We sell hobby toys online under our own brand and want a palm-sized radio-controlled quadcopter for beginners flying indoors. It needs no camera. It must hold its height when the sticks are released, and show from across a room which way it faces, because that is where beginners lose control.

Most returns come from knocks in the first week and from parcels that were dropped. Beginners fly into walls and land upside down, and neither may drive the blades into the surface. Whatever takes the knocks should be replaceable at home without tools.

It works with our existing 2.4 GHz hand controller. It charges from our existing USB lead, which contains the charge controller for one 3.7 V lithium cell and ends in a two-pole BT2.0 socket.

The maker is a toy factory that moulds plastics and assembles by hand. It has no welding equipment and no room for glue to cure. The boxed set will sell at about US$25.

| Item | Target or limit |
|---|---|
| Volume | 200,000 a year |
| Size, ready to fly | 135 × 135 × 45 mm at most |
| Flying mass | 35 g at most |
| Flight time | 6 min |
| Electrical power in a hover | 6 W |
| Radio reach | 50 m |
| Blade to flat wall, or to floor when inverted | 5 mm at least |
| Drop onto a hard floor | 1.5 m, still flies |
| Toy safety | EN 71-1, EN 62115; cell reached only with a tool |
| New moulds | 8 at most |
| Factory cost of the aircraft | US$6 at most |

**Design reasoning**

**What the brief asks of the aircraft**

Three cases govern.
- Hover: I aim at 30 g, so each rotor lifts 7.5 g.
- Fall: 0.030 kg × 9.81 × 1.5 m = 0.44 J. If the aircraft stops within 5 mm, that is about 300 times gravity.
- Bad landing: ten times the weight on one outer corner is 2.9 N.

**1. Direct drive with brushed motors**

Brushless motors would last longer, but each needs a three-phase driver. A brushed motor needs one MOSFET and a diode. Geared motors could turn larger rotors, but add a gear pair and a shaft at every corner. The US$6 aim decides for four 6 × 15 mm coreless motors with the propeller pressed on the 0.8 mm shaft.

| Per rotor | Torque | Speed |
|---|---|---|
| Needed in a hover (estimate) | 0.30 mN·m | 25,400 rpm |
| Needed at full throttle (estimate) | 0.42 mN·m | 30,000 rpm |
| Motor at the controller's 2 A limit | 1.1 mN·m | – |

Thrust goes with speed squared: 30 g × (30,000/25,400)² = 42 g, or 1.4 times the weight. Two oiled bronze bushes guide each shaft. The arm hardly notices the thrust: 0.10 N × 16 mm on a section modulus of about 4 mm³ is 0.4 MPa. Knocks size the arm: 2.9 N at the outer corner, 50 mm from the arm's root, gives about 36 MPa.

**2. Rotors beside a narrow body**

The motors stand on a 62 mm square. Rotors 31.6 mm across clear the body by about 4 mm in plan. The body is 42 mm wide and holds the cell low, the board above it and the antenna on top.

**3. Bumpers that reach out and up**

A ring round each rotor keeps fingers out, but at blade height it doesn't hold an inverted aircraft's hubs off the floor. Against knocks I choose one stalk per corner with a crossbar at its tip, which serves both walls and inverted landings.
- The crossbars' ends stand 59.6 mm from the centre line and the blades 46.8 mm, so a flat wall stays 12.8 mm from the blades.
- The crossbars' tops are 36.9 mm high and the propeller hubs 26.1 mm, so an inverted aircraft keeps its rotors 10.8 mm off the floor.

Stalks alone would leave the blades open to fingers from the side, so each guard also carries a ring at blade height, 36 mm in mean diameter and 1.2 × 3 mm in section. It stands 1.6 mm outside the blades and about 1.5 mm from the body in plan. A post on the stalk and two spokes from the motor cup hold it, and a 6 mm gap passes the arm's 5 mm root as the guard is pushed up. The price is mass: the rings weigh 4 × 107 × 3.6 mm³ × 1.13 mg/mm³ = 1.7 g, and their posts and spokes 0.3 g.

**4. Guard, foot and motor cup in one piece**

Guards moulded with the frame would save a joint, but one broken stalk would scrap the frame. A separate guard is pushed up over the motor's sleeve. Two 0.6 mm barbs close over a key on the sleeve, and a firm pull takes it off. The same piece is the landing foot and closes the motor in from below. One mould serves all four corners.

**5. The frame holds the motors**

The frame is PA6, which suits thin sleeves and flexing tabs. Each sleeve runs the motor's full length, with walls from about 0.6 mm. Six crush ribs are 0.2 mm tight on the diameter at the top and run out over 9 mm, so can tolerance is taken up without reaming. A lip on top takes the thrust, and ledges in the guard stop the motor downward.

The motor leads lie in a 1.5 mm channel that is open under the arm, so they are pressed in and not threaded. Ribs 0.9 mm apart nip the two 0.5 mm leads. A 2.6 × 3.5 mm port passes the fitted plug, so nobody solders at final assembly.

**6. Cell and power**

A hover takes about 1.8 A, and six minutes of it use 180 mAh. A 150 mAh cell would fall short, so I take 200 mAh at 5.6 g. It lies on a foam pad in the belly with 1.3 mm free above it to swell. Its two leads are clamped between the belly and a frame boss, so a tug at the plug doesn't reach the pouch. The plug leaves at the tail, where it also meets the charging lead. A slide switch beneath the tail cuts motors, lamp and logic.

**7. Knowing the front from the back**

The canopy is red ABS over a black airframe. Its fin overhangs the tail by 18 mm, and a 3 mm LED shines from the nose. The canopy snaps onto four tabs of the rim and needs no screws. Nylon swells when damp: 0.7 % over the 24 mm from the centre to a front tab moves it out by 0.17 mm, and its peg, 0.65 mm deep in the eye, stays in.

**8. Board and antenna**

One four-layer FR4 board carries the controller, radio, gyroscope, barometer and motor switches. The barometer gives height hold, and open-cell foam keeps gusts and light off it. The antenna is a limp quarter-wave wire, about 31 mm at 2.4 GHz, under a plastic canopy that lets the signal through.

**How each piece is made**

- Frame: injection moulded PA6. Two pins draw the rear catch eyes, and the front eyes are open downward so that they need none.
- Canopy: injection moulded ABS in a polished tool. It parts along the seam and under the fin, with one slide for the eye notches.
- Belly cover: injection moulded ABS, with a slide for the lamp's bezel.
- Guard: injection moulded PA6, parted through the stalk, with slides for the slot and the cup. The cup's slide also shapes the inside of the ring and the tops of its spokes, and the slot's slide shapes the spokes' inner sides.
- Propellers A and B: injection moulded PA6, one mould for each hand. B has a ring on its hub, and so have the pads on its two arms.
- Board: etched, populated and reflowed.
- Foams: die cut, self-adhesive.
- Bought: motors with leads, cell, plugs and sockets, switch, LED, antenna wire, and seven 1.4 × 5 mm tapping screws of one type.

**Order of assembly**

1. Press the four motors up into the sleeves and pass their plugs through the ports.
2. Lower the finished board onto its rails and drive three screws.
3. Plug in the motors and press their leads into the channels.
4. Push the guards up until they snap.
5. Press the lamp into the belly, then stick in the pad and the cell.
6. Plug in the lamp through the nose window while the belly is open. Its slack lies in a loop in the canopy's head.
7. Close the belly with four screws, which also clamps the cell's leads.
8. Snap on the canopy, plug in the cell and press on the propellers.

At home, propellers and guards pull off by hand. Reaching the cell takes a screwdriver.

**Check against the brief**

| Target | Verdict |
|---|---|
| 135 × 135 × 45 mm | Met: 119.3 × 119.3 × 36.9 mm |
| 35 g | Met by estimate: 30 g, of which motors 7.3 g and cell 5.6 g |
| 6 min | To be tested: 0.2 Ah × 3.7 V / 6.5 W = 6.8 min to an empty cell |
| 6 W in a hover | Missed: 28 g without the rings would take 1.6 A × 3.7 V = 5.9 W, and 30 g with them takes 5.9 W × (30/28)^1.5 = 6.5 W |
| 50 m reach | To be tested |
| Blades 5 mm clear | Met at rest: 12.8 mm to a wall, 10.8 mm inverted; how far arm and stalk bend in a knock must be worked out |
| 1.5 m drop | Missed: 0.44 J / 5 mm = 88 N on one corner, or 22 N on each in a flat landing, where the arm has little margin at 2.9 N on the crossbar or 9 N on the foot |
| Cell behind a tool | Met: four screws below, and three in the board above it once the canopy is off |
| EN 71-1, EN 62115 | To be tested: the rings close off the blades' sides, but fingers can still reach them from above and below, where the guard needs bars if that fails |
| 8 moulds | Met: 6 |
| US$6 | Not costed, which must be done before release; brushed direct drive, one guard mould for four corners, one screw type and a snap-on canopy serve it |
| USB lead and controller | BT2.0 plug and one 3.7 V cell fit the lead; its charging current, which must suit 200 mAh, and the controller's protocol are still to be asked of the buyer; radio link to be tested |
| Dropped parcel | Not shown: the box isn't designed yet, and must keep blows off the crossbars and arms |
| Height hold, heading seen across a room | To be tested in flight |
| 200,000 a year | To be worked out: mould cavities, with four guards to an aircraft |

Weak spots, all still open but the second, which I accept:
- The rings take a hover past 6 W. At 6 W the aircraft may weigh 28 g × (6/5.9)^(2/3) = 28.3 g, so 1.7 g must come out of the canopy, belly or frame, in walls that still fill and still take knocks.
- Thrust is only 1.4 times the weight, so climbs are gentle.
- The 2.9 N landing leaves the arm little margin: 36 MPa, where damp PA6 yields at about 45 MPa. On a crossbar's end it overloads the guard: 2.9 N × 9.2 mm / 0.36 mm³ = 74 MPa in the stalk's 1.5 × 1.2 mm upright, and 2.9 N × 8 mm / 0.42 mm³ = 55 MPa in the crossbar, so both stalk and crossbar must be thicker. A full drop on one corner may push the guard off or break either, and only the guard is meant to be replaced. A foot that lands passes the blow straight on, so the arm must be deepened until it bears that, and outlasts the guard when the crossbar strikes; 1.5 m drops on each corner and flat, upright and inverted, settle its section, and this too adds mass.
- The belly's lowest point is 1.3 mm above the floor and touches in a hard landing, yet the belly takes a screwdriver to replace. The guards' feet must be longer.
- The cell's leads loop under the tail and can snag. They need a clip there.

The model that follows still has the slender arms, stalks and crossbars, the short feet, the loose leads and the 1.7 g too much. The arms hold up its release: they can end a frame in its first week.

design.py (build123d, millimetres) builds the pieces and their assembly, and ends with product, the parts list, where each made piece names the folder of its shop programs. Its other words: bodies: what moves as one, the first standing still; joins: how the copies of a body hold; joints: a tree, each at 0 in the pose drawn; holds_by: the pair that keeps a setting, or hand, or load; stops: copies that meet at the end of a range; cables: drawn only; order: each copy with the way it comes from, and how far; show: about six seconds of the product at work; yearly: how many are made in a year; spec: the ratings, loads, sizes and flows of such a product; drives: what moves each axis; balances: it walks, flies, swims or balances; tolerances: datums, sizes and fits that matter, by piece. Part 1 of 2:

FILE: design.py
"""Palm-sized toy . Nose toward -y, left side toward +x, feet on z = 0."""
import math
from functools import cache

from build123d import *


# ---- Layout
MOTOR_PITCH = 62
ARM_R = MOTOR_PITCH / math.sqrt(2)
ARM_ANGLE = {"front right": 225, "rear right": 135, "rear left": 45, "front left": 315}
CLOCKWISE = ("front right", "rear left")  # seen from above
ANTICLOCKWISE = tuple(name for name in ARM_ANGLE if name not in CLOCKWISE)
SPLIT_Z = 11.2  # seam of the pods, underside of arms and frame
DRAFT = 1

# ---- Body: half of its plan from nose to tail, and the raked seam under the canopy
PLAN = [(3.3, -28), (14.2, -19.3), (18.8, -14.7), (20.8, -3), (20.8, 8), (14, 16.5), (6, 21.5)]
NOSE_Y, TAIL_Y = PLAN[0][1], PLAN[-1][1]
RIM_NOSE_Z, RIM_Z, RIM_KNEE_Y = 12.5, 17.5, 2
SEAM = [(NOSE_Y, RIM_NOSE_Z), (RIM_KNEE_Y, RIM_Z)]
SKIRT = [(NOSE_Y, 9.8), (PLAN[1][1], SPLIT_Z)]  # the rim dips round the belly's prow
FLARE_X, FLARE_ANGLE = 17, 42  # slope under the wing tips
FRAME_WALL, SKIRT_WALL, FLOOR, TRAY_BLEND = 1.1, 0.9, 0.9, 0.4
FLOOR_Z = SPLIT_Z + FLOOR
COLUMN_Z = (7, 35)

# ---- Canopy
CANOPY_WALL = 1.05
BROW_Z = 21
CROWN = [(-21.5, 27.8), (4.7, 29.2)]
FLANK_HALF, FLANK_Z, FLANK_TAPER, FLANK_FLARE = 2.9, 28, 0.017, 0.18
DECK_ROOT_X, DECK_EDGE_X, DECK_BASE_Z = 6, 22, 8
CANOPY_ROWS = [  # y, sweep of the deck's edge, deck at root and edge, blend radius, top of the spine
    (-29, 0, 13.6, 12.6, 0.8, 33),
    (-23, 0, 15.1, 13.5, 2.5, 33),
    (-17, 0, 17, 15, 4.5, 33),
    (-8, -5.5, 18.8, 16.4, 5, 33),
    (-2.2, -2.5, 20.6, 17.4, 4.5, 33),
    (-0.9, -2.2, 21.2, 19, 4.5, 33),
    (4.5, 0, 21.4, 19.9, 4, 33),
    (5.2, 0, 21.4, 20, 4, 28.8),
    (11, -2.7, 21.3, 20, 3.8, 28.95),
    (16.5, 0, 20.2, 19.4, 3.5, 29.1),
    (22, 0, 19.1, 18.7, 2, 29.3),
    (37.5, 0, 15, 14, 1, 29.7),
]
ROOM_SHIFT = [0, 0, 0, 0, 0.5, 0.5, -0.9, -0.9, 0, 0, 0, 0]  # keeps the wall even at the two steps
FIN_UNDERSIDE = [(TAIL_Y, RIM_Z), (22.6, 20.2), (27, 23.2), (41, 27.2)]
BEVEL = [(2.7, -21.5, 27.8), (3, NOSE_Y, BROW_Z), (4.7, -26, 20.9)]  # facet beside the windscreen
EYE = [(0.5, 19.6), (1, 18.4), (2.7, 20.5)]

# ---- Catches: four tabs on the rim, and the canopy's pegs in their eyes
TABS = [(0, 0.55, 3.8, 14.8, 12.9, True, 1.3), (3, 0.46, 4.4, 19.5, 17.2, False, 1.15)]  # side of the plan, place along it, width, top, peg height, eye open downward, depth of the tongue behind it
PEG_D, PEG_LENGTH = 1.2, 0.9  # a peg reaches 0.65 into a front eye and 0.75 into a rear one, and stays in when the nylon frame swells
PEG_LEAD, PEG_LAND = 0.5, 0.75  # the run of the ramp under a peg, and what it leaves of the tip
TAB_LEAD, TAB_LEAD_H = 0.3, 0.7  # a shallow slope inside each tab's top takes the peg the rest of the way
PEG_EYE_D, PEG_EYE_DROP = 1.7, 0.1  # an eye has more play sideways than over its peg
TAB_PLAY = 0.15

# ---- Arms and pods
ARM_SECTION = [(2.1, SPLIT_Z), (2.05, 12.5), (1.75, 12.8), (1.7, 13.8), (1.4, 14.1)]
ARM_TOP, ARM_ROOT_R, ARM_BLEND = ARM_SECTION[-1][1], 19, 0.9
BLOCK_W, BLOCK_TOP, BLOCK_R, BLOCK_RAMP = 5, 15.1, 27, 1.2
ARM_PAD_D, ARM_PAD_R, ARM_PAD_H = 2.2, 30.4, 0.25
MARK_D, MARK_H = 1.2, 0.3  # a ring marks each anticlockwise arm's pad and propeller B's hub
CHANNEL_W, CHANNEL_TOP = 1.5, 12.7  # wire channel, open underneath
BLOCK_CORE_R, BLOCK_CORE_TOP = (23.8, 26.6), 13.9  # cores out the root block
PINCH_R, PINCH_GAP, PINCH_L = (29, 36), 0.9, 1  # ribs that nip the two leads in the channel
SPAR_T, SPAR_OFFSET = 1.0, 2.3  # ribs that carry each arm's sides on into the tray
PORT_R, PORT_L, PORT_W = 18.7, 2.6, 3.5  # where a motor's plug passes the floor
POD_D, SHELL_D, COLLAR_D = 9.1, 9, 7.3  # the guard's shell doesn't taper, to keep its wall
POD_TOP, COLLAR_Z, COLLAR_BREAK = 22, 19.6, 0.2
LIP, LIP_D = 0.6, 5.2  # takes the thrust
SEAT_D, SEAT_GRIP_D, SEAT_LEAD_D, SEAT_RIBS, SEAT_RIB_W = 6, 5.8, 6.1, 6, 0.8  # tapered crush ribs grip the upper 9 mm of the 6 mm motor can
CUP_BORE, LEDGE_BORE, LEDGE_W, LEDGE_PLAY = 6.6, 4.8, 0.8, 0.1  # four ledges in the guard's cup stop the motor downward
SLEEVE_D, SLEEVE_Z, SLEEVE_TAPER, SLEEVE_PLAY = 7.7, 6.4, 0.5, 0.02  # the frame's sleeve runs the motor's whole length, and the guard sits on its taper
GROOVE_W = 1.1  # holds the motor's two leads in the sleeve's wall while the guard goes on
KEY_R, KEY_PLAY = 4.4, 0.05  # a key as wide as the arm clocks the guard by the slot in its shell
SHUT_OFF = 3  # lean of steel that shuts on steel, and so of the key's outer face
CATCH_Z, BARB, BARB_LAND, BARB_BACK = 17.2, 0.6, 0.4, 30  # the slot's two barbs close over the key's sloped shoulders, and a firm pull takes the guard off
FOOT_D, FOOT_SHIFT, FOOT_H, FOOT_WALL, FOOT_ROUND = 5.2, -0.7, 4.8, 1.0, 0.4
DUCT_W, DUCT_R, DUCT_Z, DUCT_WALL, DUCT_ROUND = 2.9, 4.75, 3.2, 0.7, 0.6
LEAD_IN = 0.3

# ---- Guard, from the motor's axis outward
STALK_T, NECK_BLEND = 1.2, 0.6  # as thick at the tip as at the root
STALK_ROOT_R = 4
STALK_UNDER = [(STALK_ROOT_R, 6.5), (13, 8.5), (30.4, 21.8), (34.5, 30.2), (34.5, 36)]
STALK_OVER = [(33, 36), (33, 30.2), (29.1, 23.2), (16.3, 15.3), (15.6, 15.7), (15.2, 14.7), (7.3, 10.4), (6.8, 12.3), (4.3, 19.1), (STALK_ROOT_R, 19.1)]
STALK_BLENDS = [(STALK_OVER[1], 2), (STALK_OVER[2], 2), (STALK_OVER[6], 0.6), (STALK_UNDER[2], 2), (STALK_UNDER[3], 2)]
RIB = [(3.5, 7.4, 2.8), (12.6, 9.6, 2.4), (27, 20.5, 1.5)]  # radius, height, width
RIB_H, RIB_EDGE_H = 1.6, 0.9
BAR_Z, BAR_H, BAR_END_H, BAR_W = 36.2, 1.3, 1.05, 1.5
BAR_HALF, BAR_MIDDLE, BAR_SWEEP = 9.2, 1, 3.2
RING_D, RING_T, RING_H, RING_Z, RING_GAP = 36, 1.2, 3, 22.25, 6  # keeps fingers from the blades' sides; its gap passes the arm's root block
RING_POST = [(16.8, 14.8), (20, 14.8), (18.5, 22.6), (17.5, 22.6)]  # stands on the stalk
RING_SPOKE = [(4, 7.8), (18.5, 21.9), (18.5, 22.6), (17.5, 22.6), (4, 9.6)]  # starts below the slot, so that the shell can still spread
RING_STAY_T, RING_SPOKE_ANGLE = 1, 135

# ---- Propeller
PROP_D, PROP_PITCH, BLADES = 31.6, 22, 4
PROP_Z, HUB_D, HUB_H, HUB_DOME = 22.3, 3, 2.9, 0.9
BLADE_CAMBER, BLADE_STEEPEST = 0.05, 30
BLADE_ROWS = [(1.1, 1.5, 0.9), (4, 3.2, 0.8), (7.5, 5.2, 0.75), (11, 6.5, 0.7), (13.4, 6.4, 0.7), (14.9, 4.9, 0.68), (PROP_D / 2 - 0.1, 2.8, 0.65)]  # radius, width in plan, thickness
AEROFOIL = [(0.04, 0.6), (0.15, 0.92), (0.35, 1), (0.6, 0.98), (0.82, 0.88)]  # round-nosed: share of the width behind the leading edge, share of the thickness
BLADE_EDGE = 0.25  # the land that the trailing edge runs out to
PROP_BORE, PROP_BORE_DEPTH = 0.75, 3.1  # a press fit all round the 0.8 mm shaft
PROP_BORE_BAND = 0.03  # either way, so that the widest bore still grips the shaft
PROP_PHASE = -25

# ---- Coreless motor 6 x 15 with a 0.8 mm shaft, from its lower end
MOTOR_D, MOTOR_L, SHAFT_D, SHAFT_OUT = 6, 15, 0.8, 3.9
MOTOR_Z = POD_TOP - LIP - MOTOR_L
LEDGE_Z = MOTOR_Z - LEDGE_PLAY
CAN_WALL, CAN_TOP = 0.3, 0.4
TUBE_D, TUBE_BORE, TUBE_Z = 1.9, 1.4, 4.4
MAGNET_D, MAGNET_Z, MAGNET_L = 4.2, 4.6, 9
BUSH_L, BUSH_BORE = 1.5, 0.83
CAP_FLOOR, CAP_H, CAP_BORE = 0.8, 2.8, 4.2
COMMUTATOR_D, COMMUTATOR_Z, DISC_Z, DISC_T = 1.4, 1.2, 3.2, 0.8
WINDING_D, WINDING_BORE, WINDING_L = 5.1, 4.5, 10.8
BRUSH_T, BRUSH_H, BRUSH_Z = 0.1, 0.6, 1.7

# ---- Belly cover
BELLY_WALL, BELLY_LAND, BELLY_Z = 1.1, 0.9, 3.7
BAY_TOP = [(12.5, -13.5), (16, -10), (16, 7), (12, 14.3), (10.6, 15.4)]
BAY_FLOOR = [(10.7, -9.4), (11.3, -8.8), (11.3, 14.1), (10.2, 15.2)]
PROW_TOP = [(2.9, -26.9), (13.4, -18.5), (15.6, -9.7), (13, -4)]
PROW_FLOOR, PROW_Z = [(1.6, -22.4), (7.6, -17.6), (11, -4)], 7.4
KEEL_W, KEEL_TOP_W, KEEL_Z, KEEL_END_Y = 7.6, 9.6, 4.1, -5
BALL_Y, BALL_Z, BALL_R = -16.8, 6.4, 5.1
LAMP_Z, BEZEL_R, BEZEL_Y, BEZEL_T, BEZEL_ROUND = 6, 3.2, -25.5, 1.6, 1.0
CHIN_Y, CHIN_TOP_HALF = -24.4, 3.5
LAMP_SEAT_D = 2.95  # a press fit for a 3 mm (T-1) LED, whose flange stops on the bezel
LAMP_D, LAMP_L, LAMP_FLANGE_D, LAMP_FLANGE_T, LAMP_LEG, LAMP_LEG_PITCH = 3, 5.16, 3.8, 1, 4, 2.5
LAMP_Y = BEZEL_Y + BEZEL_T + LAMP_FLANGE_T
LAMP_STOP_W, LAMP_STOP_T, LAMP_STOP_ROOT, LAMP_STOP_Z, LAMP_STOP_PLAY = 1.9, 0.9, 2.2, 6.7, 0.2  # a finger of the frame behind the LED's flange, ending above its legs
LAMP_STOP_RAMP = 0.45  # leads the finger past the flange
GUIDE_Y, GUIDE_H, GUIDE_T = (-3, 0.5), 0.8, 0.8  # lips under the frame that centre the belly
LEAD_SLOT_W, LEAD_Z = 2.4, 6.5  # where the cell's two leads leave at the tail
SADDLE_W, SADDLE_GAP, SADDLE_TOOTH = 3.6, 1.05, 0.15  # the belly's screws clamp those leads between a saddle and the frame's rear boss

# ---- Screws: 1.4 mm thread-forming
SCREW_D, SCREW_L, SCREW_HEAD_D, SCREW_HEAD_H = 1.4, 5, 2.7, 1.16
PILOT_D, PILOT_LEAD, CLEAR_D, BOSS_D, WELL_D = 1.1, 0.3, 1.7, 3.1, 3.2
BELLY_SCREWS = [(side * 13.3, y) for side in (-1, 1) for y in (-6.5, 4)]
BELLY_BOSS_TOP = 15.7
BOARD_SCREWS = [(0, -11.3), (-6.7, 17.1), (6.7, 17.1)]
CLAMP_Z = LEAD_Z + SADDLE_GAP / 2
BOARD_BOSS_Z, BOSS_FLOOR = (SLEEVE_Z, CLAMP_Z, CLAMP_Z), 0.7  # the front boss takes the gate
SADDLE_X, SADDLE_Y = BOARD_SCREWS[1]

# ---- Cell 702020, 23 long with its protection circuit, on one pad and with 1.3 free above it to swell
CELL_W, CELL_L, CELL_T, CELL_Y, CELL_PLAY = 20, 23, 7, 2.3, 0.3
PAD_W, PAD_L, PAD_T, FOAM_CORNER = 18, 19, 0.5, 1
PAD_Z = BELLY_Z + BELLY_WALL
CELL_Z = PAD_Z + PAD_T

# ---- Flight board and what stands on it
BOARD_PLAN = [(9.5, -18.5), (11.3, -16.7), (11.3, 16.6), (5.7, 20.1), (3.5, 20.1), (2.9, 20.8)]
BOARD_Z, BOARD_T = 13.6, 0.8
BOARD_TOP = BOARD_Z + BOARD_T
RAIL_X, RAIL_W, RAIL_Y = 10.9, 0.9, (-17.4, 11.5)
NOSE_WINDOW = [(5.5, -21.7), (8, -20), (8, -18.6)]
FENCE_T, FENCE_TOP, FENCE_PLAY = 0.8, 14.8, 0.25  # ribs that locate the board
SCREEN_W, SCREEN_T = 8, 0.7  # a wall between the cell and its socket's pins, which the floor covers from below
SOCKET_R, LAMP_SOCKET_Y = 11.3, -15.9
ACH_W, ACH_L, ACH_H, ACH_PITCH = 4.2, 4.3, 1.4, 1.2  # JST ACH, two poles
ACH_PLUG_W, ACH_PLUG_L, ACH_FLOOR, ACH_BACK = 2.8, 4.2, 0.2, 0.6
BT_W, BT_H, BT_BACK, BT_FRONT, BT_PITCH, BT_WALL = 5.9, 3.4, 0.8, 8.3, 2, 0.5  # BT2.0, two poles; its case stands aft of its bent pins
BT_PIN_D, BT_PIN_HOLE, BT_PLUG_IN, BT_PLUG_OUT = 0.8, 1.1, 4.6, 4
CELL_SOCKET_Y, PORT_PLAY = 15.5, 0.5
SWITCH_Y, SWITCH_SIZE, SWITCH_TRAVEL, SWITCH_KNOB = 17.9, (6.7, 2.6, 1.4), 1.5, (1.3, 1, 3)
SWITCH_PEG_D, SWITCH_PEG_HOLE, SWITCH_PEG_PITCH, KNOB_PLAY = 0.75, 0.9, 3, 0.3
BAROMETER_AT, FOAM_W, FOAM_T = (8.2, 0), 5, 3
ANTENNA_AT, ANTENNA_D, ANTENNA_CORE_D, ANTENNA_HOLE, ANTENNA_BEND = (0, 2.1), 0.6, 0.3, 0.5, 2  # limp stranded wire; its tinned end is soldered through the whole board, and its jacket stops on the pad
ANTENNA_RISE, ANTENNA_RUN = 12, 19  # a quarter wave at 2.4 GHz
MOTOR_WIRE_D, WIRE_BEND = 0.5, 1.85
LAMP_LOOP = (2, -24.3, 21.5)  # half width, front and top of the lamp leads' service loop in the canopy's head
CELL_WIRE_D, CELL_WIRE_BEND, CELL_LOOP_Z = 1.2, 4, 1.8

ON_BASE = (Align.CENTER, Align.CENTER, Align.MIN)


# ---- Plain shapes that the pieces share
def lean(height, angle=DRAFT):
    return height * math.tan(math.radians(angle))


def both_sides(half):
    """A closed outline from its half on the +x side."""
    return [*half, *[(-x, y) for x, y in reversed(half)]]


def inset(points, amount):
    """An anticlockwise outline moved inward, with sharp corners."""
    out = []
    for a, b, c in zip([points[-1], *points], points, [*points[1:], points[0]]):
        u, v = (Vector(b) - Vector(a)).normalized(), (Vector(c) - Vector(b)).normalized()
        p = Vector(b) + Vector(-u.Y - v.Y, u.X + v.X) * (amount / (1 + u.dot(v)))
        out.append((p.X, p.Y))
    return out


def faceted(low, z0, high, z1):
    """A convex solid between two half outlines."""
    with BuildPart() as solid:
        ConvexPolyhedron([(x, y, z) for half, z in ((low, z0), (high, z1)) for x, y in both_sides(half)])
    return solid.part


def tub(floor, z0, top):
    """A faceted part of the belly, with an upright land under its seam."""
    with BuildPart() as solid:
        ConvexPolyhedron([(x, y, z) for half, z in ((floor, z0), (top, SPLIT_Z - BELLY_LAND), (top, SPLIT_Z)) for x, y in both_sides(half)])
    return solid.part


def across(profile, half=80, plane=Plane.YZ):
    """A profile drawn out to both sides of its plane."""
    with BuildPart() as solid:
        with BuildSketch(plane):
            Polygon(*profile, align=None)
        extrude(amount=half, both=True)
    return solid.part


def turned(profile):
    """A profile of radii and heights turned about z."""
    with BuildPart() as solid:
        with BuildSketch(Plane.XZ):
            Polygon(*profile, align=None)
        revolve(axis=Axis.Z)
    return solid.part


def floor_rib(one_side, other_side, top):
    """A drafted rib on the frame's floor, between its right and its left edge."""
    low = [*one_side, *reversed(other_side)]
    levels = (low, FLOOR_Z), (inset(low, lean(top - FLOOR_Z)), top)
    with BuildPart() as rib:
        for n in range(len(one_side) - 1):
            ConvexPolyhedron([(*outline[k], z) for outline, z in levels for k in (n, n + 1, -n - 2, -n - 1)])
    return rib.part


def below(line):
    """All that lies under a side profile."""
    return across([(-80, -30), (80, -30), (80, line[-1][1]), *reversed(line), (-80, line[0][1])])


def column(wall=0.0, half=PLAN, draft=DRAFT):
    """The body's plan as a drafted column, a wall's thickness inside the skin."""
    z0, z1 = COLUMN_Z
    with BuildPart() as solid:
        with BuildSketch(Plane.XY.offset(z0)):
            Polygon(*inset(both_sides(half), wall + lean(z0 - SPLIT_Z, draft)), align=None)
        extrude(amount=z1 - z0, taper=draft)
    return solid.part


def arm_places(radius=0, z=0):
    return [Rot(0, 0, angle) * Pos(radius, 0, z) for angle in ARM_ANGLE.values()]


def tab_places():
    """Each catch: its place on the rim with y pointing outward, its width, top and peg height, whether its eye is open downward, and its tongue's depth."""
    for side, along, *sizes in TABS:
        a, b = Vector(PLAN[side]), Vector(PLAN[side + 1])
        at, heading = a + (b - a) * along, math.degrees(math.atan2(b.Y - a.Y, b.X - a.X))
        yield Pos(at.X, at.Y) * Rot(0, 0, 180 + heading), *sizes
        yield Pos(-at.X, at.Y) * Rot(0, 0, 180 - heading), *sizes


def catch_pin(d, reach=2.0, depth=2.0):
    """A round pin square through the middle of a tab, the way the tab flexes."""
    with BuildPart() as pin:
        with BuildSketch(Plane.XZ.offset(-reach)):
            Circle(d / 2)
        extrude(amount=reach + depth)
    return pin.part


def open_eye(reach=2.0):
    """An eye that runs down through the rim as a slot."""
    with BuildPart() as eye:
        with BuildSketch(Plane.XZ.offset(-reach)):
            Circle(PEG_EYE_D / 2)
            Polygon(*both_sides([(PEG_EYE_D / 2 + lean(5), -5), (PEG_EYE_D / 2, 0)]), align=None)
        extrude(amount=reach + FRAME_WALL + 0.05)
    return eye.part


def tab_lead(width, top):
    """The lead-in that a peg rides down, on the inside of its tab."""
    foot = top - TAB_LEAD_H
    face = lean(foot - SPLIT_Z) - FRAME_WALL
    return across([(face - TAB_LEAD / 4, foot - TAB_LEAD_H / 4), (face + TAB_LEAD, top), (face - TAB_LEAD / 4, top)], width / 2)


# ---- Canopy
def canopy_points(row, wall):
    """Half of a section: apex, shoulder, both ends of the blend, the deck's edge, and the way down the flank."""
    y, sweep, root_z, edge_z, blend, top = row
    flare, slope = math.atan(FLANK_FLARE), math.atan2(root_z - edge_z, DECK_EDGE_X - DECK_ROOT_X)
    out, down = Vector(math.cos(flare), 0, math.sin(flare)), Vector(math.sin(flare), 0, -math.cos(flare))
    deck, up = Vector(math.cos(slope), 0, -math.sin(slope)), Vector(math.sin(slope), 0, math.cos(slope))
    radius = (FLANK_HALF - FLANK_TAPER * y - FLANK_FLARE * (top - FLANK_Z)) / (1 / math.cos(flare) - FLANK_FLARE)
    centre = Vector(0, y, top - radius)
    shoulder = centre + out * (radius - wall)
    corner = shoulder + down * (((Vector(DECK_ROOT_X, y, root_z) - shoulder).dot(up) - wall) / down.dot(up))
    reach = (blend + wall) * math.tan((math.pi / 2 - flare - slope) / 2)
    edge = Vector(DECK_EDGE_X, y + sweep, edge_z - wall / math.cos(slope))
    return Vector(0, y, top - wall), shoulder, corner - down * reach, corner + deck * reach, edge, down


def canopy_section(row, wall):
    apex, shoulder, upper, lower, edge, down = canopy_points(row, wall)
    foot, other = Vector(edge.X, edge.Y, DECK_BASE_Z), lambda p: Vector(-p.X, p.Y, p.Z)
    with BuildLine() as section:
        ThreePointArc(other(shoulder), apex, shoulder)
        Line(shoulder, upper)
        TangentArc(upper, lower, tangent=down)
        Polyline(lower, edge, foot, other(foot), other(edge), other(lower))
        TangentArc(other(upper), other(lower), tangent=other(down))
        Line(other(upper), other(shoulder))
    return Wire(section.edges())


@cache
def canopy_body(wall=0.0):
    """Deck, head and fin as one solid that runs on below the seam; with a wall, the room inside."""
    rows = [(row[0] + shift * wall, *row[1:]) for row, shift in zip(CANOPY_ROWS, ROOM_SHIFT)]
    apex, shoulder, *_, down = canopy_points(rows[-1], wall)
    low = shoulder + down * 6
    brow, front, rear = Vector(NOSE_Y, BROW_Z), Vector(CROWN[0]), Vector(CROWN[1])
    ahead, behind = brow + (brow - front), rear + (rear - front) * 2
    skyline = [(ahead.X, ahead.Y), (ahead.X, 0), (behind.X, 0), (behind.X, behind.Y), CROWN[0]]
    with BuildPart() as body:
        add(Solid.make_loft([canopy_section(row, wall) for row in rows], ruled=True))
        with BuildSketch(Plane.XZ.offset(-apex.Y)):  # the fin's round tip
            with BuildLine():
                TangentArc((0, apex.Z), (shoulder.X, shoulder.Z), tangent=(1, 0))
                Polyline((shoulder.X, shoulder.Z), (low.X, low.Z), (0, low.Z), (0, apex.Z))
            make_face()
        revolve(axis=Axis((0, apex.Y, 0), (0, 0, 1)), revolution_arc=180)
        add(column(wall, [*PLAN, (PLAN[-1][0], behind.X)]), mode=Mode.INTERSECT)
        add(across(inset(skyline, wall)), mode=Mode.INTERSECT)
        for side in (1, -1):
            a, b, c = (Vector(side * x, y, z) for x, y, z in BEVEL)
            split(bisect_by=Plane(a, z_dir=(b - a).cross(c - a) * side).offset(-wall), keep=Keep.BOTTOM)
    return body.part


def tab_notch(width, depth, z0):
    """The recess in the canopy's edge that a tab stands in; it opens upward."""
    half, z1 = width / 2 + TAB_PLAY, z0 + 10
    return faceted([(half, -depth), (half, 2)], z0, [(half + lean(10), -depth - lean(10)), (half + lean(10), 2)], z1)


def eye_notches(reach=1.0):
    with BuildPart() as eyes:
        with BuildSketch(Plane.XZ.offset(-NOSE_Y + reach)):
            Polygon(*EYE, align=None)
            mirror(about=Plane.YZ)
        extrude(amount=-reach - CANOPY_WALL - 0.4)
    return eyes.part


def peg_ramp(depth):
    """Foot and top of the ramp that leads a peg past its tab, from the peg's axis."""
    tip = PEG_LENGTH - depth
    return (tip - PEG_LEAD, -PEG_D / 2), (tip, PEG_D / 2 - PEG_LAND)


def canopy_peg(depth):
    """A peg on its tongue, with its ramp underneath."""
    root, (foot, top) = -depth - 0.3, peg_ramp(depth)
    under = Vector(foot) + (Vector(foot) - Vector(top)) / 2
    with BuildPart() as peg:
        add(catch_pin(PEG_D))
        add(across([(root, under.Y), (under.X, under.Y), top, (top[0], PEG_D), (root, PEG_D)], 3), mode=Mode.INTERSECT)
    return peg.part


def make_canopy():
    with BuildPart() as backing:  # walls round the four notches, up to the middle of the deck
        for place, width, top, peg_z, is_open, depth in tab_places():
            half, back = width / 2 + TAB_PLAY + CANOPY_WALL, -depth - CANOPY_WALL
            with Locations(place):
                add(faceted([(half, back), (half, 0)], peg_z - 2, [(half + lean(8), back - lean(8, 2)), (half + lean(8), 0)], peg_z + 6))
        add(canopy_body(CANOPY_WALL / 2), mode=Mode.INTERSECT)
    with BuildPart() as canopy:
        add(canopy_body())
        add(canopy_body(CANOPY_WALL), mode=Mode.SUBTRACT)
        add(backing.part)
        add(below(SEAM + FIN_UNDERSIDE), mode=Mode.SUBTRACT)
        for place, width, top, peg_z, is_open, depth in tab_places():
            half, back, foot = width / 2, -depth - CANOPY_WALL + 0.05, peg_z - PEG_D / 2 - 0.1
            with Locations(place):  # tongue, notch and peg
                add(faceted([(half - 0.1, back + 0.05), (half - 0.1, -depth)], foot, [(half, back), (half, -depth)], peg_z + 1.2))
                add(tab_notch(width, depth, foot), mode=Mode.SUBTRACT)
                with Locations((0, 0, peg_z)):
                    add(canopy_peg(depth))
        add(eye_notches(), mode=Mode.SUBTRACT)
    return canopy.part


# ---- Frame
def flare_keep(wall=0.0):
    """What lies above the two slopes under the wing tips."""
    x, run = FLARE_X - wall / math.sin(math.radians(FLARE_ANGLE)), 1 / math.tan(math.radians(FLARE_ANGLE))
    return across(both_sides([(x - 5 * run, SPLIT_Z - 5), (x + 25 * run, SPLIT_Z + 25)]), plane=Plane.XZ)


def sleeve_r(z):
    """The radius of the taper that the guard sits on."""
    return SLEEVE_D / 2 - lean(CATCH_Z - z, SLEEVE_TAPER)


def key_half(z):
    return ARM_SECTION[0][0] + lean(z - SPLIT_Z, SLEEVE_TAPER)


def key_r(z):
    return KEY_R + lean(COLLAR_Z - COLLAR_BREAK - z, SHUT_OFF)


def sleeve_bore():
    """The motor's ribbed seat under the lip."""
    top = POD_TOP - LIP
    mouth = SEAT_D / 2 + lean(top - SLEEVE_Z, SLEEVE_TAPER)
    with BuildPart() as bore:
        add(turned([(0, SLEEVE_Z), (mouth + 0.1, SLEEVE_Z), (mouth, SLEEVE_Z + LEAD_IN), (SEAT_D / 2, top), (0, top)]))
        root = [(mouth + 0.05, side * width / 2, z) for width, z in ((SEAT_RIB_W, top), (SEAT_RIB_W / 2.5, SLEEVE_Z + LEAD_IN)) for side in (1, -1)]
        with PolarLocations(0, SEAT_RIBS, start_angle=180 / SEAT_RIBS):
            ConvexPolyhedron([(SEAT_GRIP_D / 2, 0, top), (SEAT_LEAD_D / 2, 0, SLEEVE_Z + 3 * LEAD_IN), *root], mode=Mode.SUBTRACT)
    return bore.part


def sleeve():
    """The motor's sleeve, with the guard's key on its inner side."""
    collar, neck = COLLAR_D / 2, key_half(CATCH_Z) - BARB - KEY_PLAY
    with BuildPart() as solid:
        with BuildSketch(Plane.YZ):
            Polygon(*both_sides([(key_half(SPLIT_Z), SPLIT_Z), (key_half(CATCH_Z), CATCH_Z), (neck, CATCH_Z + lean(BARB + KEY_PLAY, BARB_BACK)), (neck - 0.05, COLLAR_Z)]), align=None)
        extrude(amount=-POD_D)
        add(turned([(0, SPLIT_Z), (key_r(SPLIT_Z), SPLIT_Z), (KEY_R, COLLAR_Z - COLLAR_BREAK), (KEY_R - COLLAR_BREAK, COLLAR_Z), (0, COLLAR_Z)]), mode=Mode.INTERSECT)
        add(turned([(0, SLEEVE_Z), (sleeve_r(SLEEVE_Z) - 0.1, SLEEVE_Z), (sleeve_r(SLEEVE_Z + LEAD_IN), SLEEVE_Z + LEAD_IN), (SLEEVE_D / 2, CATCH_Z),
                    (collar, POD_TOP - COLLAR_BREAK), (collar - COLLAR_BREAK, POD_TOP), (0, POD_TOP)]))
    return solid.part


def wire_channel():
    half, gap, wall = CHANNEL_W / 2, PINCH_GAP / 2, CHANNEL_W / 2 + 0.1
    with BuildPart() as channel:
        with BuildSketch(Plane.YZ.offset(PORT_R)):
            Polygon(*both_sides([(half + lean(3), CHANNEL_TOP - 3), (half, CHANNEL_TOP)]), align=None)
        extrude(amount=ARM_R - DUCT_R - PORT_R)
        with BuildSketch(Plane.YZ.offset(ARM_R)):  # groove down the sleeve
            Polygon(*both_sides([(GROOVE_W / 2 + lean(CHANNEL_TOP - SLEEVE_Z, SLEEVE_TAPER), SLEEVE_Z), (GROOVE_W / 2, CHANNEL_TOP)]), align=None)
        extrude(amount=-DUCT_R)
        ConvexPolyhedron([(r + way * lean(BLOCK_CORE_TOP - z), side * (half - 0.05 + lean(BLOCK_CORE_TOP - z)), z)
                          for r, way in zip(BLOCK_CORE_R, (-1, 1)) for side in (1, -1) for z in (CHANNEL_TOP, BLOCK_CORE_TOP)])
        for radius in PINCH_R:
            for side in (1, -1):
                rib = [(wall, SPLIT_Z, PINCH_L), (gap + lean(1), SPLIT_Z + LEAD_IN, PINCH_L / 2), (gap, CHANNEL_TOP, PINCH_L / 2 + 0.1), (wall, CHANNEL_TOP, PINCH_L + 0.1)]
                ConvexPolyhedron([(radius + end * length / 2, side * y, z) for y, z, length in rib for end in (1, -1)], mode=Mode.SUBTRACT)
    return channel.part


def plug_port():
    """The way for a motor's plug through the floor, with a lead-in underneath."""
    with BuildPart() as port:
        for z, more in ((SPLIT_Z, LEAD_IN), (SPLIT_Z + LEAD_IN, 0), (FLOOR_Z, 0)):
            with BuildSketch(Plane.XY.offset(z)):
                RectangleRounded(PORT_L + 2 * more, PORT_W + 2 * more, 0.5 + more)
        loft(ruled=True)
    return port.part


def arm():
    """One arm along x, with its root block and motor sleeve."""
    block = [(ARM_ROOT_R, SPLIT_Z), (BLOCK_R + BLOCK_RAMP, SPLIT_Z), (BLOCK_R + BLOCK_RAMP - 0.1, ARM_TOP - 0.1), (BLOCK_R, BLOCK_TOP), (ARM_ROOT_R, BLOCK_TOP)]
    with BuildPart() as solid:
        with BuildSketch(Plane.YZ.offset(BLOCK_R)):
            Polygon(*both_sides(ARM_SECTION), align=None)
        extrude(amount=ARM_R - SEAT_D / 2 - BLOCK_R)
        ConvexPolyhedron([(r, side * (BLOCK_W / 2 - lean(z - SPLIT_Z, 2)), z) for r, z in block for side in (1, -1)])
        with BuildSketch(Plane.XZ):  # blend from the arm's back into the sleeve
            with Locations((ARM_R - key_r(ARM_TOP + ARM_BLEND) - ARM_BLEND + 0.2, ARM_TOP - 0.02)):
                Rectangle(1.5 * ARM_BLEND, ARM_BLEND, align=Align.MIN)
                with Locations((0, ARM_BLEND)):
                    Circle(ARM_BLEND, mode=Mode.SUBTRACT)
        extrude(amount=ARM_SECTION[-1][0] - 0.1, both=True)
        with Locations((ARM_PAD_R, 0, ARM_TOP)):
            Cone(ARM_PAD_D / 2, ARM_PAD_D / 2 - ARM_PAD_H, ARM_PAD_H, align=ON_BASE)
        with Locations((ARM_R, 0, 0)):
            add(sleeve())
            add(sleeve_bore(), mode=Mode.SUBTRACT)
            Cylinder(LIP_D / 2, POD_TOP, align=ON_BASE, mode=Mode.SUBTRACT)
    return solid.part


def spars():
    """On each side a rib from arm to arm through the belly's bosses, and a short one from each arm's other side to the board."""
    x, half, reach = BELLY_SCREWS[-1][0], SPAR_T / 2, PLAN[3][0]
    near, far = ((SPAR_OFFSET + side * half) * math.sqrt(2) for side in (-1, 1))
    edge = BOARD_PLAN[1][0] + FENCE_PLAY
    outer, inner = ([(reach, step - reach), (u, step - u), (u, u - step), (reach, reach - step)] for u, step in ((x + half, far), (x - half, near)))
    with BuildPart() as ribs:
        add(floor_rib([(edge, edge + near), (reach, reach + near)], [(edge, edge + far), (reach, reach + far)], BELLY_BOSS_TOP))
        mirror(about=Plane.XZ)
        add(floor_rib(outer, inner, BELLY_BOSS_TOP))
        mirror(about=Plane.YZ)
    return ribs.part


def tray_room():
    """The inside of the frame's tray, open at the top."""
    low, high = (inset(both_sides(PLAN), FRAME_WALL - lean(z - SPLIT_Z))[:len(PLAN)] for z in (FLOOR_Z, COLUMN_Z[1]))
    with BuildPart() as room:
        add(faceted(low, FLOOR_Z, high, COLUMN_Z[1]))
        add(flare_keep(FLOOR), mode=Mode.INTERSECT)
        fillet(room.faces().sort_by(Axis.Z)[0].edges(), TRAY_BLEND)
        add(spars(), mode=Mode.SUBTRACT)
    return room.part


def fence_places():
    """Along the board's sides and at its front corners, with x pointing away from it."""
    corner = (Vector(BOARD_PLAN[0]) + Vector(BOARD_PLAN[1])) / 2
    sides = [Location((math.copysign(BOARD_PLAN[1][0], x), y, 0), (0, 0, 0 if x > 0 else 180)) for x, y in BELLY_SCREWS]
    return sides + [Location((side * corner.X, corner.Y, 0), (0, 0, side * 45 - 90)) for side in (1, -1)]


def make_frame():
    with BuildPart() as rim_top:  # the seam, and the tabs that stand above it
        add(below(SEAM))
        for place, width, top, peg_z, is_open, depth in tab_places():
            with Locations(place):
                add(across(both_sides([(width / 2, peg_z - 1), (width / 2 - 0.1, top - 0.3), (width / 2 - 0.4, top)]), 2, Plane.XZ))
    with BuildPart() as frame:
        with Locations(*arm_places()):
            add(arm())
        with Locations(*[place for name, place in zip(ARM_ANGLE, arm_places(ARM_PAD_R, ARM_TOP + ARM_PAD_H)) if name in ANTICLOCKWISE]):
            Cone(MARK_D / 2 - 0.1, MARK_D / 2, MARK_H, align=(Align.CENTER, Align.CENTER, Align.MAX), mode=Mode.SUBTRACT)
        add(column(-TAB_PLAY) - below(SEAM), mode=Mode.SUBTRACT)  # room for the canopy behind the front blocks
        add(column() & flare_keep() & rim_top.part)
        add(below(SKIRT) & column(-1), mode=Mode.SUBTRACT)
        add(column(SKIRT_WALL) & below([(0, SPLIT_Z)]), mode=Mode.SUBTRACT)
        add(tray_room(), mode=Mode.SUBTRACT)
        rails = ([(-x, RAIL_Y[1]), (-x, y), (x, y), (x, RAIL_Y[1])] for x, y in ((RAIL_X + RAIL_W / 2, RAIL_Y[0]), (RAIL_X - RAIL_W / 2, RAIL_Y[0] + RAIL_W)))
        add(floor_rib(*rails, BOARD_Z))  # under the board
        screen_y = CELL_Y + CELL_L / 2 + CELL_PLAY
        add(floor_rib(*([(-SCREEN_W / 2, y), (SCREEN_W / 2, y)] for y in (screen_y, screen_y + SCREEN_T)), BOARD_Z))
        with BuildSketch(Plane.XY.offset(SPLIT_Z)):  # windows for cell, switch knob and lamp leads
            with Locations((0, CELL_Y)):
                RectangleRounded(CELL_W + 2 * CELL_PLAY, CELL_L + 2 * CELL_PLAY, 1)
            with Locations((0, SWITCH_Y)):
                RectangleRounded(SWITCH_KNOB[0] + SWITCH_TRAVEL + 2 * KNOB_PLAY, SWITCH_KNOB[1] + 2 * KNOB_PLAY, KNOB_PLAY)
            Polygon(*both_sides(NOSE_WINDOW), align=None)
        extrude(amount=FLOOR, mode=Mode.SUBTRACT)
        with Locations(*arm_places(PORT_R)):
            add(plug_port(), mode=Mode.SUBTRACT)
        boss, pilot = BOSS_D / 2, PILOT_D / 2
        for place, end in zip(BOARD_SCREWS, BOARD_BOSS_Z):
            with Locations(place):
                add(turned([(0, end), (boss - 0.25, end), (boss - lean(SPLIT_Z - end), end + 0.2), (boss, SPLIT_Z), (boss - lean(BOARD_Z - SPLIT_Z), BOARD_Z), (0, BOARD_Z)]))
                add(turned([(0, end + BOSS_FLOOR), (pilot, end + BOSS_FLOOR), (pilot, BOARD_Z - PILOT_LEAD), (pilot + PILOT_LEAD, BOARD_Z), (0, BOARD_Z)]), mode=Mode.SUBTRACT)
        with Locations(*fence_places()):
            add(across([(FENCE_PLAY, FLOOR_Z), (FENCE_PLAY + FENCE_T + 0.1, FLOOR_Z), (FENCE_PLAY + FENCE_T, FENCE_TOP), (FENCE_PLAY + LEAD_IN, FENCE_TOP), (FENCE_PLAY, BOARD_TOP)], FENCE_T / 2, Plane.XZ))
        guide, stop_y = BAY_TOP[1][0] - BELLY_WALL - 0.2, LAMP_Y + LAMP_STOP_PLAY
        for side in (1, -1):
            ConvexPolyhedron([(side * x, y, z) for y in GUIDE_Y for x, z in ((guide, SPLIT_Z), (guide - GUIDE_T - 0.3, SPLIT_Z), (guide - GUIDE_T - 0.25, SPLIT_Z - GUIDE_H), (guide - 0.45, SPLIT_Z - GUIDE_H))])
        back = stop_y + LAMP_STOP_T
        finger = [(LAMP_STOP_W / 2 - LEAD_IN, stop_y + LAMP_STOP_RAMP, back - 0.1, LAMP_STOP_Z), (LAMP_STOP_W / 2 - 0.1, stop_y + 0.04, back - 0.08, LAMP_STOP_Z + 0.6), (LAMP_STOP_W / 2, stop_y, back, SPLIT_Z)]
        ConvexPolyhedron([(side * x, y, z) for x, *ys, z in finger for y in ys for side in (1, -1)])
        add(faceted([(FLOOR / 2, stop_y + 0.1), (FLOOR / 2, stop_y + 0.3)], LAMP_Z + LAMP_FLANGE_D / 2, [(FLOOR / 2 + 0.1, back - LAMP_STOP_ROOT), (FLOOR / 2 + 0.1, stop_y + 0.3)], SPLIT_Z))
        with Locations(*BELLY_SCREWS):
            add(turned([(0, FLOOR_Z), (boss, FLOOR_Z), (boss - lean(BELLY_BOSS_TOP - FLOOR_Z), BELLY_BOSS_TOP), (0, BELLY_BOSS_TOP)]))
            add(turned([(0, SPLIT_Z), (pilot + PILOT_LEAD, SPLIT_Z), (pilot, SPLIT_Z + PILOT_LEAD), (pilot, BELLY_BOSS_TOP), (0, BELLY_BOSS_TOP)]), mode=Mode.SUBTRACT)
        with Locations(*arm_places()):
            add(wire_channel(), mode=Mode.SUBTRACT)
        with Locations((0, TAIL_Y, 0)):  # port for the board's tail and the cell's socket
            half = BT_W / 2 + PORT_PLAY
            add(across(both_sides([(half, BOARD_Z), (half + lean(5, 3), RIM_Z + 1)]), 2, Plane.XZ), mode=Mode.SUBTRACT)
        for place, width, top, peg_z, is_open, depth in tab_places():
            with Locations(place * Pos(0, 0, peg_z - PEG_EYE_DROP)):
                add(open_eye() if is_open else catch_pin(PEG_EYE_D), mode=Mode.SUBTRACT)
            with Locations(place):
                add(tab_lead(width, top), mode=Mode.SUBTRACT)
    return frame.part


# ---- Guard with its foot cup, about the motor's axis
def cup_room():
    """The seat for the frame's sleeve, the ledges under the motor, the hollow foot and the wire duct."""
    duct, mouth = DUCT_R - DUCT_WALL, sleeve_r(COLLAR_Z) + SLEEVE_PLAY
    with BuildPart() as room:
        with BuildSketch(Plane.XY.offset(FOOT_WALL)):
            with Locations((FOOT_SHIFT * (1 - FOOT_WALL / FOOT_H), 0)):
                Circle(FOOT_D / 2 - 0.8)
        with BuildSketch(Plane.XY.offset(FOOT_H - 1)):
            Circle(CUP_BORE / 2)
        loft()
        add(turned([(0, FOOT_H - 1), (CUP_BORE / 2, FOOT_H - 1), (CUP_BORE / 2 + 0.05, LEDGE_Z), (sleeve_r(LEDGE_Z) + SLEEVE_PLAY, LEDGE_Z), (mouth, COLLAR_Z - LEAD_IN), (mouth + 0.1, COLLAR_Z), (0, COLLAR_Z)]))
        with PolarLocations(0, 4, start_angle=45):
            ConvexPolyhedron([(r, side * (LEDGE_W / 2 + lean(LEDGE_Z - z)), z) for z in (FOOT_WALL, LEDGE_Z) for r in (LEDGE_BORE / 2 - lean(LEDGE_Z - z), POD_D / 2) for side in (1, -1)], mode=Mode.SUBTRACT)
        half = DUCT_W / 2 - DUCT_WALL
        add(faceted([(half - 0.08, 0), (half - 0.08, duct - 0.1)], DUCT_Z + DUCT_WALL, [(half, 0), (half, duct)], SPLIT_Z), rotation=(0, 0, 90))
        add(faceted([(half - 0.1, 0), (half - 0.1, duct - 0.1)], SPLIT_Z - 2 * LEAD_IN, [(half - 0.1, 0), (half - 0.1, duct + 0.2)], SPLIT_Z), rotation=(0, 0, 90))  # eases the leads' bend
    return room.part


def shell_slot(reach=POD_D):
    """The slot that takes the arm and its key. Ramps spread the shell, and its barbs close over the key's shoulders."""
    catch, barb, mouth = CATCH_Z + KEY_PLAY, key_half(CATCH_Z) - BARB, key_half(COLLAR_Z) + 0.2
    crest = catch + lean(BARB + KEY_PLAY, BARB_BACK)
    half = [(key_half(SPLIT_Z) + KEY_PLAY, SPLIT_Z), (key_half(catch) + KEY_PLAY, catch), (barb, crest), (barb, crest + BARB_LAND), (mouth, COLLAR_Z)]
    with BuildPart() as slot:
        with BuildSketch(Plane.YZ):
            Polygon(*both_sides(half), align=None)
        extrude(amount=-reach)
    return slot.part


def guard_ring():
    """The ring round the rotor, open toward the arm, with its post and its two spokes."""
    inner, outer, top = (RING_D - RING_T) / 2, (RING_D + RING_T) / 2, RING_Z + RING_H
    with BuildPart() as hoop:
        add(turned([(inner, RING_Z), (outer, RING_Z), (outer, top), (inner + lean(RING_H), top)]))
        with Locations((-RING_D / 2, 0, RING_Z)):
            Box(3 * RING_T, RING_GAP, 3 * RING_H, mode=Mode.SUBTRACT)
        for profile, angle in ((RING_POST, 0), (RING_SPOKE, RING_SPOKE_ANGLE), (RING_SPOKE, -RING_SPOKE_ANGLE)):
            add(across(profile, RING_STAY_T / 2, Plane.XZ), rotation=(0, 0, angle))
    return hoop.part


def make_guard():
    with BuildPart() as duct:
        with BuildSketch(Plane.XY.offset(DUCT_Z)):
            RectangleRounded(DUCT_R, DUCT_W, DUCT_ROUND + 0.1, align=(Align.MAX, Align.CENTER))
        extrude(amount=SPLIT_Z - DUCT_Z)
        fillet(duct.faces().sort_by(Axis.Z)[0].edges(), DUCT_ROUND)
    with BuildPart() as guard:
        with BuildSketch():  # foot
            with Locations((FOOT_SHIFT, 0)):
                Circle(FOOT_D / 2)
        with BuildSketch(Plane.XY.offset(FOOT_H)):
            Circle(POD_D / 2)
        loft()
        fillet(guard.faces().sort_by(Axis.Z)[0].edges(), FOOT_ROUND)
        add(turned([(0, FOOT_H), (POD_D / 2, FOOT_H), (POD_D / 2, SPLIT_Z), (SHELL_D / 2, SPLIT_Z), (SHELL_D / 2, COLLAR_Z - LEAD_IN), (SHELL_D / 2 - 0.1, COLLAR_Z), (0, COLLAR_Z)]))  # cup and shell
        add(duct.part)
        with BuildSketch(Plane.XZ) as stalk:
            Polygon(*STALK_UNDER, *STALK_OVER, align=None)
            for corner, radius in STALK_BLENDS:
                fillet(stalk.vertices().sort_by_distance(corner)[0], radius)
        extrude(amount=STALK_T / 2, both=True)
        for start, end in zip(RIB, RIB[1:]):
            ConvexPolyhedron([(r, side * y, z + up * h / 2) for r, z, w in (start, end) for y, h in ((0.3, RIB_H), (w / 2, RIB_EDGE_H)) for side in (1, -1) for up in (1, -1)])
        tip = STALK_UNDER[-1][0]
        bar = [(-BAR_HALF, BAR_SWEEP, BAR_END_H), (-BAR_MIDDLE, 0, BAR_H), (BAR_MIDDLE, 0, BAR_H), (BAR_HALF, BAR_SWEEP, BAR_END_H)]
        for start, end in zip(bar, bar[1:]):
            ConvexPolyhedron([(tip - back - x, y, BAR_Z + up * h / 2) for y, back, h in (start, end) for x in (0, BAR_W) for up in (1, -1)])
        with BuildSketch(Plane.YZ.offset(tip - BAR_W)):  # blends from the stalk into the crossbar
            with Locations((0, BAR_Z - BAR_H / 2 - NECK_BLEND)):
                Rectangle(STALK_T + 2 * NECK_BLEND, NECK_BLEND + BAR_H / 2, align=(Align.CENTER, Align.MIN))
                with GridLocations(STALK_T + 2 * NECK_BLEND, 0, 2, 1):
                    Circle(NECK_BLEND, mode=Mode.SUBTRACT)
        extrude(amount=BAR_W - 0.1)
        add(guard_ring())
        add(cup_room(), mode=Mode.SUBTRACT)
        add(shell_slot(), mode=Mode.SUBTRACT)
    return guard.part


# ---- Belly cover
def hollowed(solid, wall):
    """A convex solid with all faces but its top moved inward."""
    with BuildPart() as room:
        add(solid)
        for face in solid.faces():
            if wall and face.normal_at().Z < 0.99:
                split(bisect_by=Plane(face).offset(-wall), keep=Keep.BOTTOM)
    return room.part


def belly_body(wall=0.0):
    """Cell bay, prow, keel, ball and chin as one solid; with a wall, the room inside."""
    ball, bezel, front = BALL_R - wall, BEZEL_R - wall, BEZEL_Y + BEZEL_T * wall / BELLY_WALL
    with BuildPart() as body:
        add(hollowed(tub(BAY_FLOOR, BELLY_Z, BAY_TOP), wall))
        add(hollowed(tub(PROW_FLOOR, PROW_Z, PROW_TOP), wall))
        add(hollowed(faceted([(KEEL_W / 2, BALL_Y), (KEEL_W / 2, KEEL_END_Y)], KEEL_Z, [(KEEL_TOP_W / 2, BALL_Y), (KEEL_TOP_W / 2, KEEL_END_Y)], SPLIT_Z), wall))
        with BuildSketch(Plane.XZ.offset(-BALL_Y)):
            with BuildLine():
                RadiusArc((0, BALL_Z - ball), (ball, BALL_Z), -ball)
                Polyline((ball, BALL_Z), (ball + lean(SPLIT_Z - BALL_Z, 3), SPLIT_Z), (0, SPLIT_Z), (0, BALL_Z - ball))
            make_face()
        revolve(axis=Axis((0, BALL_Y, 0), (0, 0, 1)))
        with BuildSketch(Plane.XZ.offset(-BALL_Y)):  # chin
            with BuildLine():
                ThreePointArc((-bezel, LAMP_Z), (0, LAMP_Z - bezel), (bezel, LAMP_Z))
                Polyline((bezel, LAMP_Z), (CHIN_TOP_HALF - wall, SPLIT_Z), (wall - CHIN_TOP_HALF, SPLIT_Z), (-bezel, LAMP_Z))
            make_face()
        extrude(amount=BALL_Y - max(front, CHIN_Y))
        brace_z = LAMP_Z + (2.2 if wall else 0.5)  # slope from the bezel up to the nose
        top, root = PROW_TOP[0][1] + 1.2 * wall + 0.1, max(front, CHIN_Y)
        add(faceted([(bezel - 0.2, root), (bezel - 0.2, root + 1)], brace_z, [(bezel - 0.4, top), (bezel + 0.1, root + 1)], SPLIT_Z))
    return body.part


def screw_well():
    """The pocket that a belly screw's head sits in."""
    top = SPLIT_Z - BELLY_WALL
    return turned([(0, 0), (WELL_D / 2 + lean(top), 0), (WELL_D / 2, top), (CLEAR_D / 2, top), (CLEAR_D / 2, SPLIT_Z), (0, SPLIT_Z)])


def well_tower(wall=BELLY_WALL):
    return turned([(0, 0), (WELL_D / 2 + wall + lean(SPLIT_Z), 0), (WELL_D / 2 + wall, SPLIT_Z), (0, SPLIT_Z)])


def belly_room(wall=BELLY_WALL):
    with BuildPart() as room:
        add(belly_body(wall))
        with Locations(*BELLY_SCREWS):
            add(well_tower(wall), mode=Mode.SUBTRACT)
    return room.part


def lamp_seat(reach=1.0):
    """The LED's seat along y; the LED's own dome leads it in."""
    back = BEZEL_Y + BEZEL_T
    with BuildPart() as seat:
        with BuildSketch(Plane.XZ.offset(-back)):
            with Locations((0, LAMP_Z)):
                Circle(LAMP_SEAT_D / 2)
        extrude(amount=BEZEL_T + reach)
    return seat.part


def lead_slot():
    floor = LEAD_Z - SADDLE_GAP / 2
    with BuildPart() as slot:
        with BuildSketch(Plane.XZ.offset(-BAY_FLOOR[-1][1])):
            with Locations((SADDLE_X, 0)):
                Polygon(*both_sides([(LEAD_SLOT_W / 2, floor), (LEAD_SLOT_W / 2 + lean(SPLIT_Z - floor, 2), SPLIT_Z)]), align=None)
        extrude(amount=1.5, both=True)
    return slot.part


def saddle():
    """The lower jaw of the clamp on the cell's leads, with a tooth under the middle of the boss."""
    root, tip, top = BAY_FLOOR[-1][1] - BELLY_WALL / 2, SADDLE_Y + BOSS_D / 2, LEAD_Z - SADDLE_GAP / 2
    with BuildPart() as jaw:
        with BuildSketch(Plane.YZ.offset(SADDLE_X)):
            Polygon((root, BELLY_Z), (BAY_FLOOR[-1][1], BELLY_Z), (tip - 0.1, top - BELLY_WALL), (tip, top - LEAD_IN), (tip - LEAD_IN, top),
                    (SADDLE_Y + LEAD_IN, top), (SADDLE_Y, top + SADDLE_TOOTH), (SADDLE_Y - LEAD_IN, top), (root, top), align=None)
        extrude(amount=SADDLE_W / 2, both=True)
    return jaw.part


def make_belly_cover():
    with BuildPart() as bezel:
        with BuildSketch(Plane.XZ.offset(-CHIN_Y)):
            with Locations((0, LAMP_Z)):
                Circle(BEZEL_R)
        extrude(amount=CHIN_Y - BEZEL_Y)
        fillet(bezel.edges().sort_by(Axis.Y)[0], BEZEL_ROUND)
    with BuildPart() as belly:
        add(belly_body())
        add(bezel.part)
        add(belly_room(), mode=Mode.SUBTRACT)
        with Locations(*BELLY_SCREWS):
            add(screw_well(), mode=Mode.SUBTRACT)
        add(lamp_seat(), mode=Mode.SUBTRACT)
        add(lead_slot(), mode=Mode.SUBTRACT)
        add(saddle())
    return belly.part

# ---- Propellers
def camber_point(radius, width, hand, share):
    """A point of a blade's camber line, that share of its width behind the leading edge."""
    slope, ahead = min(PROP_PITCH / (2 * math.pi * radius), math.tan(math.radians(BLADE_STEEPEST))), (0.5 - share) * width
    return hand * ahead, HUB_H / 2 + slope * ahead + 4 * BLADE_CAMBER * width * share * (1 - share)


def blade(hand):
    with BuildPart() as solid:
        for radius, width, thickness in BLADE_ROWS:
            stations = [*[(share, full * thickness) for share, full in AEROFOIL], (1, BLADE_EDGE)]
            upper, lower = ([Vector(camber_point(radius, width, hand, share)) + (0, side * t / 2) for share, t in stations] for side in (1, -1))
            with BuildSketch(Plane.YZ.offset(radius)):
                with BuildLine():
                    Spline(*reversed(upper), camber_point(radius, width, hand, 0), *lower)
                    Line(lower[-1], upper[-1])
                make_face()
        loft()
    return solid.part


def propeller(hand):
    """hand 1 lifts when it turns anticlockwise and has a ring round its dome, -1 clockwise."""
    dome = HUB_D / 2 - MARK_H * (hand > 0)
    with BuildPart() as prop:
        with BuildSketch(Plane.XZ):
            with BuildLine():
                Polyline((0, PROP_BORE_DEPTH), (PROP_BORE / 2, PROP_BORE_DEPTH), (PROP_BORE / 2, LEAD_IN), (PROP_BORE / 2 + LEAD_IN / 2, 0), (HUB_D / 2, 0), (HUB_D / 2, HUB_H))
                if hand > 0:
                    Line((HUB_D / 2, HUB_H), (dome, HUB_H))
                SagittaArc((dome, HUB_H), (0, HUB_H + HUB_DOME), -0.25)
                Line((0, HUB_H + HUB_DOME), (0, PROP_BORE_DEPTH))
            make_face()
        revolve(axis=Axis.Z)
        with PolarLocations(0, BLADES):
            add(blade(hand))
    return prop.part


def make_propeller_a():
    return propeller(-1)


def make_propeller_b():
    return propeller(1)


# ---- Flight board and foams
def make_flight_board():
    with BuildPart() as board:
        with BuildSketch():
            Polygon(*both_sides(BOARD_PLAN), align=None)
            with Locations(*BOARD_SCREWS):
                Circle(CLEAR_D / 2, mode=Mode.SUBTRACT)
            with Locations(ANTENNA_AT):
                Circle(ANTENNA_HOLE / 2, mode=Mode.SUBTRACT)
            with Locations((0, CELL_SOCKET_Y)), GridLocations(BT_PITCH, 0, 2, 1):
                Circle(BT_PIN_HOLE / 2, mode=Mode.SUBTRACT)
            with Locations((0, SWITCH_Y)), GridLocations(SWITCH_PEG_PITCH, 0, 2, 1):
                Circle(SWITCH_PEG_HOLE / 2, mode=Mode.SUBTRACT)
        extrude(amount=BOARD_T)
    return board.part


def foam(width, length, thickness):
    with BuildPart() as pad:
        with BuildSketch():
            RectangleRounded(width, length, FOAM_CORNER)
        extrude(amount=thickness)
    return pad.part


def make_cell_pad():
    return foam(PAD_W, PAD_L, PAD_T)


def make_barometer_foam():
    return foam(FOAM_W, FOAM_W, FOAM_T)


# ---- Bought: the motor's parts
def ring(outer, bore, z0, z1):
    with BuildPart() as solid:
        with BuildSketch(Plane.XY.offset(z0)):
            Circle(outer / 2)
            if bore:
                Circle(bore / 2, mode=Mode.SUBTRACT)
        extrude(amount=z1 - z0)
    return solid.part


def make_motor_can():
    outer, inner, under = MOTOR_D / 2, MOTOR_D / 2 - CAN_WALL, MOTOR_L - CAN_TOP
    return turned([(inner, 0), (outer, 0), (outer, MOTOR_L - 0.2), (outer - 0.2, MOTOR_L), (TUBE_BORE / 2, MOTOR_L), (TUBE_BORE / 2, TUBE_Z), (TUBE_D / 2, TUBE_Z), (TUBE_D / 2, under), (inner, under)])


def make_motor_magnet():
    return ring(MAGNET_D, TUBE_D, MAGNET_Z, MAGNET_Z + MAGNET_L)


def make_motor_bush():
    return ring(TUBE_BORE, BUSH_BORE, 0, BUSH_L)


def make_motor_end_cap():
    outer = MOTOR_D / 2 - CAN_WALL
    return turned([(0, 0), (outer, 0), (outer, CAP_H), (CAP_BORE / 2, CAP_H), (CAP_BORE / 2, CAP_FLOOR), (0, CAP_FLOOR)])


def make_motor_brush():
    with BuildPart() as brush:  # a post in the cap's floor, and a leaf that lies on the commutator
        with Locations((-1.4, COMMUTATOR_D / 2, CAP_FLOOR)):
            Box(0.4, 0.3, BRUSH_Z + BRUSH_H - CAP_FLOOR, align=(Align.CENTER, Align.MIN, Align.MIN))
        with Locations((-1.4, COMMUTATOR_D / 2, BRUSH_Z)):
            Box(2.2, BRUSH_T, BRUSH_H, align=Align.MIN)
    return brush.part


def make_motor_brush_ccw():
    with BuildPart() as brush:  # the leaf trails the other way
        add(mirror(make_motor_brush(), about=Plane.YZ, mode=Mode.PRIVATE))
    return brush.part


def make_motor_shaft():
    end, r = MOTOR_L + SHAFT_OUT, SHAFT_D / 2
    return turned([(0, CAP_FLOOR), (r - 0.1, CAP_FLOOR), (r, CAP_FLOOR + 0.1), (r, end - 0.1), (r - 0.1, end), (0, end)])


def make_motor_commutator():
    top = DISC_Z + DISC_T
    return turned([(SHAFT_D / 2, COMMUTATOR_Z), (COMMUTATOR_D / 2, COMMUTATOR_Z), (COMMUTATOR_D / 2, DISC_Z), (WINDING_BORE / 2, DISC_Z), (WINDING_BORE / 2, top), (SHAFT_D / 2, top)])


def make_motor_winding():
    return ring(WINDING_D, WINDING_BORE, DISC_Z, DISC_Z + WINDING_L)


# ---- Bought: antenna, cell, lamp, switch, plugs and screws
def make_antenna():
    with BuildPart() as antenna:
        with BuildLine(Plane.YZ):
            FilletPolyline((0, 0), (0, ANTENNA_RISE), (ANTENNA_RUN, ANTENNA_RISE), radius=ANTENNA_BEND)
        with BuildSketch():
            Circle(ANTENNA_D / 2)
        sweep()
        Cylinder(ANTENNA_CORE_D / 2, BOARD_T, align=(Align.CENTER, Align.CENTER, Align.MAX))
    return antenna.part


def make_cell():
    with BuildPart() as cell:
        Box(CELL_W, CELL_L, CELL_T, align=ON_BASE)
        fillet(cell.edges(), 1)
    return cell.part


def make_lamp():
    r, flange = LAMP_D / 2, LAMP_FLANGE_D / 2
    with BuildPart() as lamp:
        with BuildSketch(Plane.XZ):
            with BuildLine():
                Polyline((0, LAMP_L), (0, 0), (flange, 0), (flange, LAMP_FLANGE_T), (r, LAMP_FLANGE_T), (r, LAMP_L - r))
                RadiusArc((r, LAMP_L - r), (0, LAMP_L), -r)
            make_face()
        revolve(axis=Axis.Z)
        with GridLocations(LAMP_LEG_PITCH, 0, 2, 1):
            Box(0.5, 0.5, LAMP_LEG, align=(Align.CENTER, Align.CENTER, Align.MAX))
    return lamp.part


def make_switch_case():
    length, width, height = SWITCH_SIZE
    with BuildPart() as case:
        Box(length, width, height, align=ON_BASE)
        with Locations((0, 0, 0.4)):
            Box(length - 1, width - 0.8, height - 0.7, align=ON_BASE, mode=Mode.SUBTRACT)
            Box(SWITCH_KNOB[0] + SWITCH_TRAVEL, SWITCH_KNOB[1] + 0.1, height, align=ON_BASE, mode=Mode.SUBTRACT)
        with GridLocations(SWITCH_PEG_PITCH, 0, 2, 1):
            Cylinder(SWITCH_PEG_D / 2, 0.5, align=(Align.CENTER, Align.CENTER, Align.MAX))
    return case.part
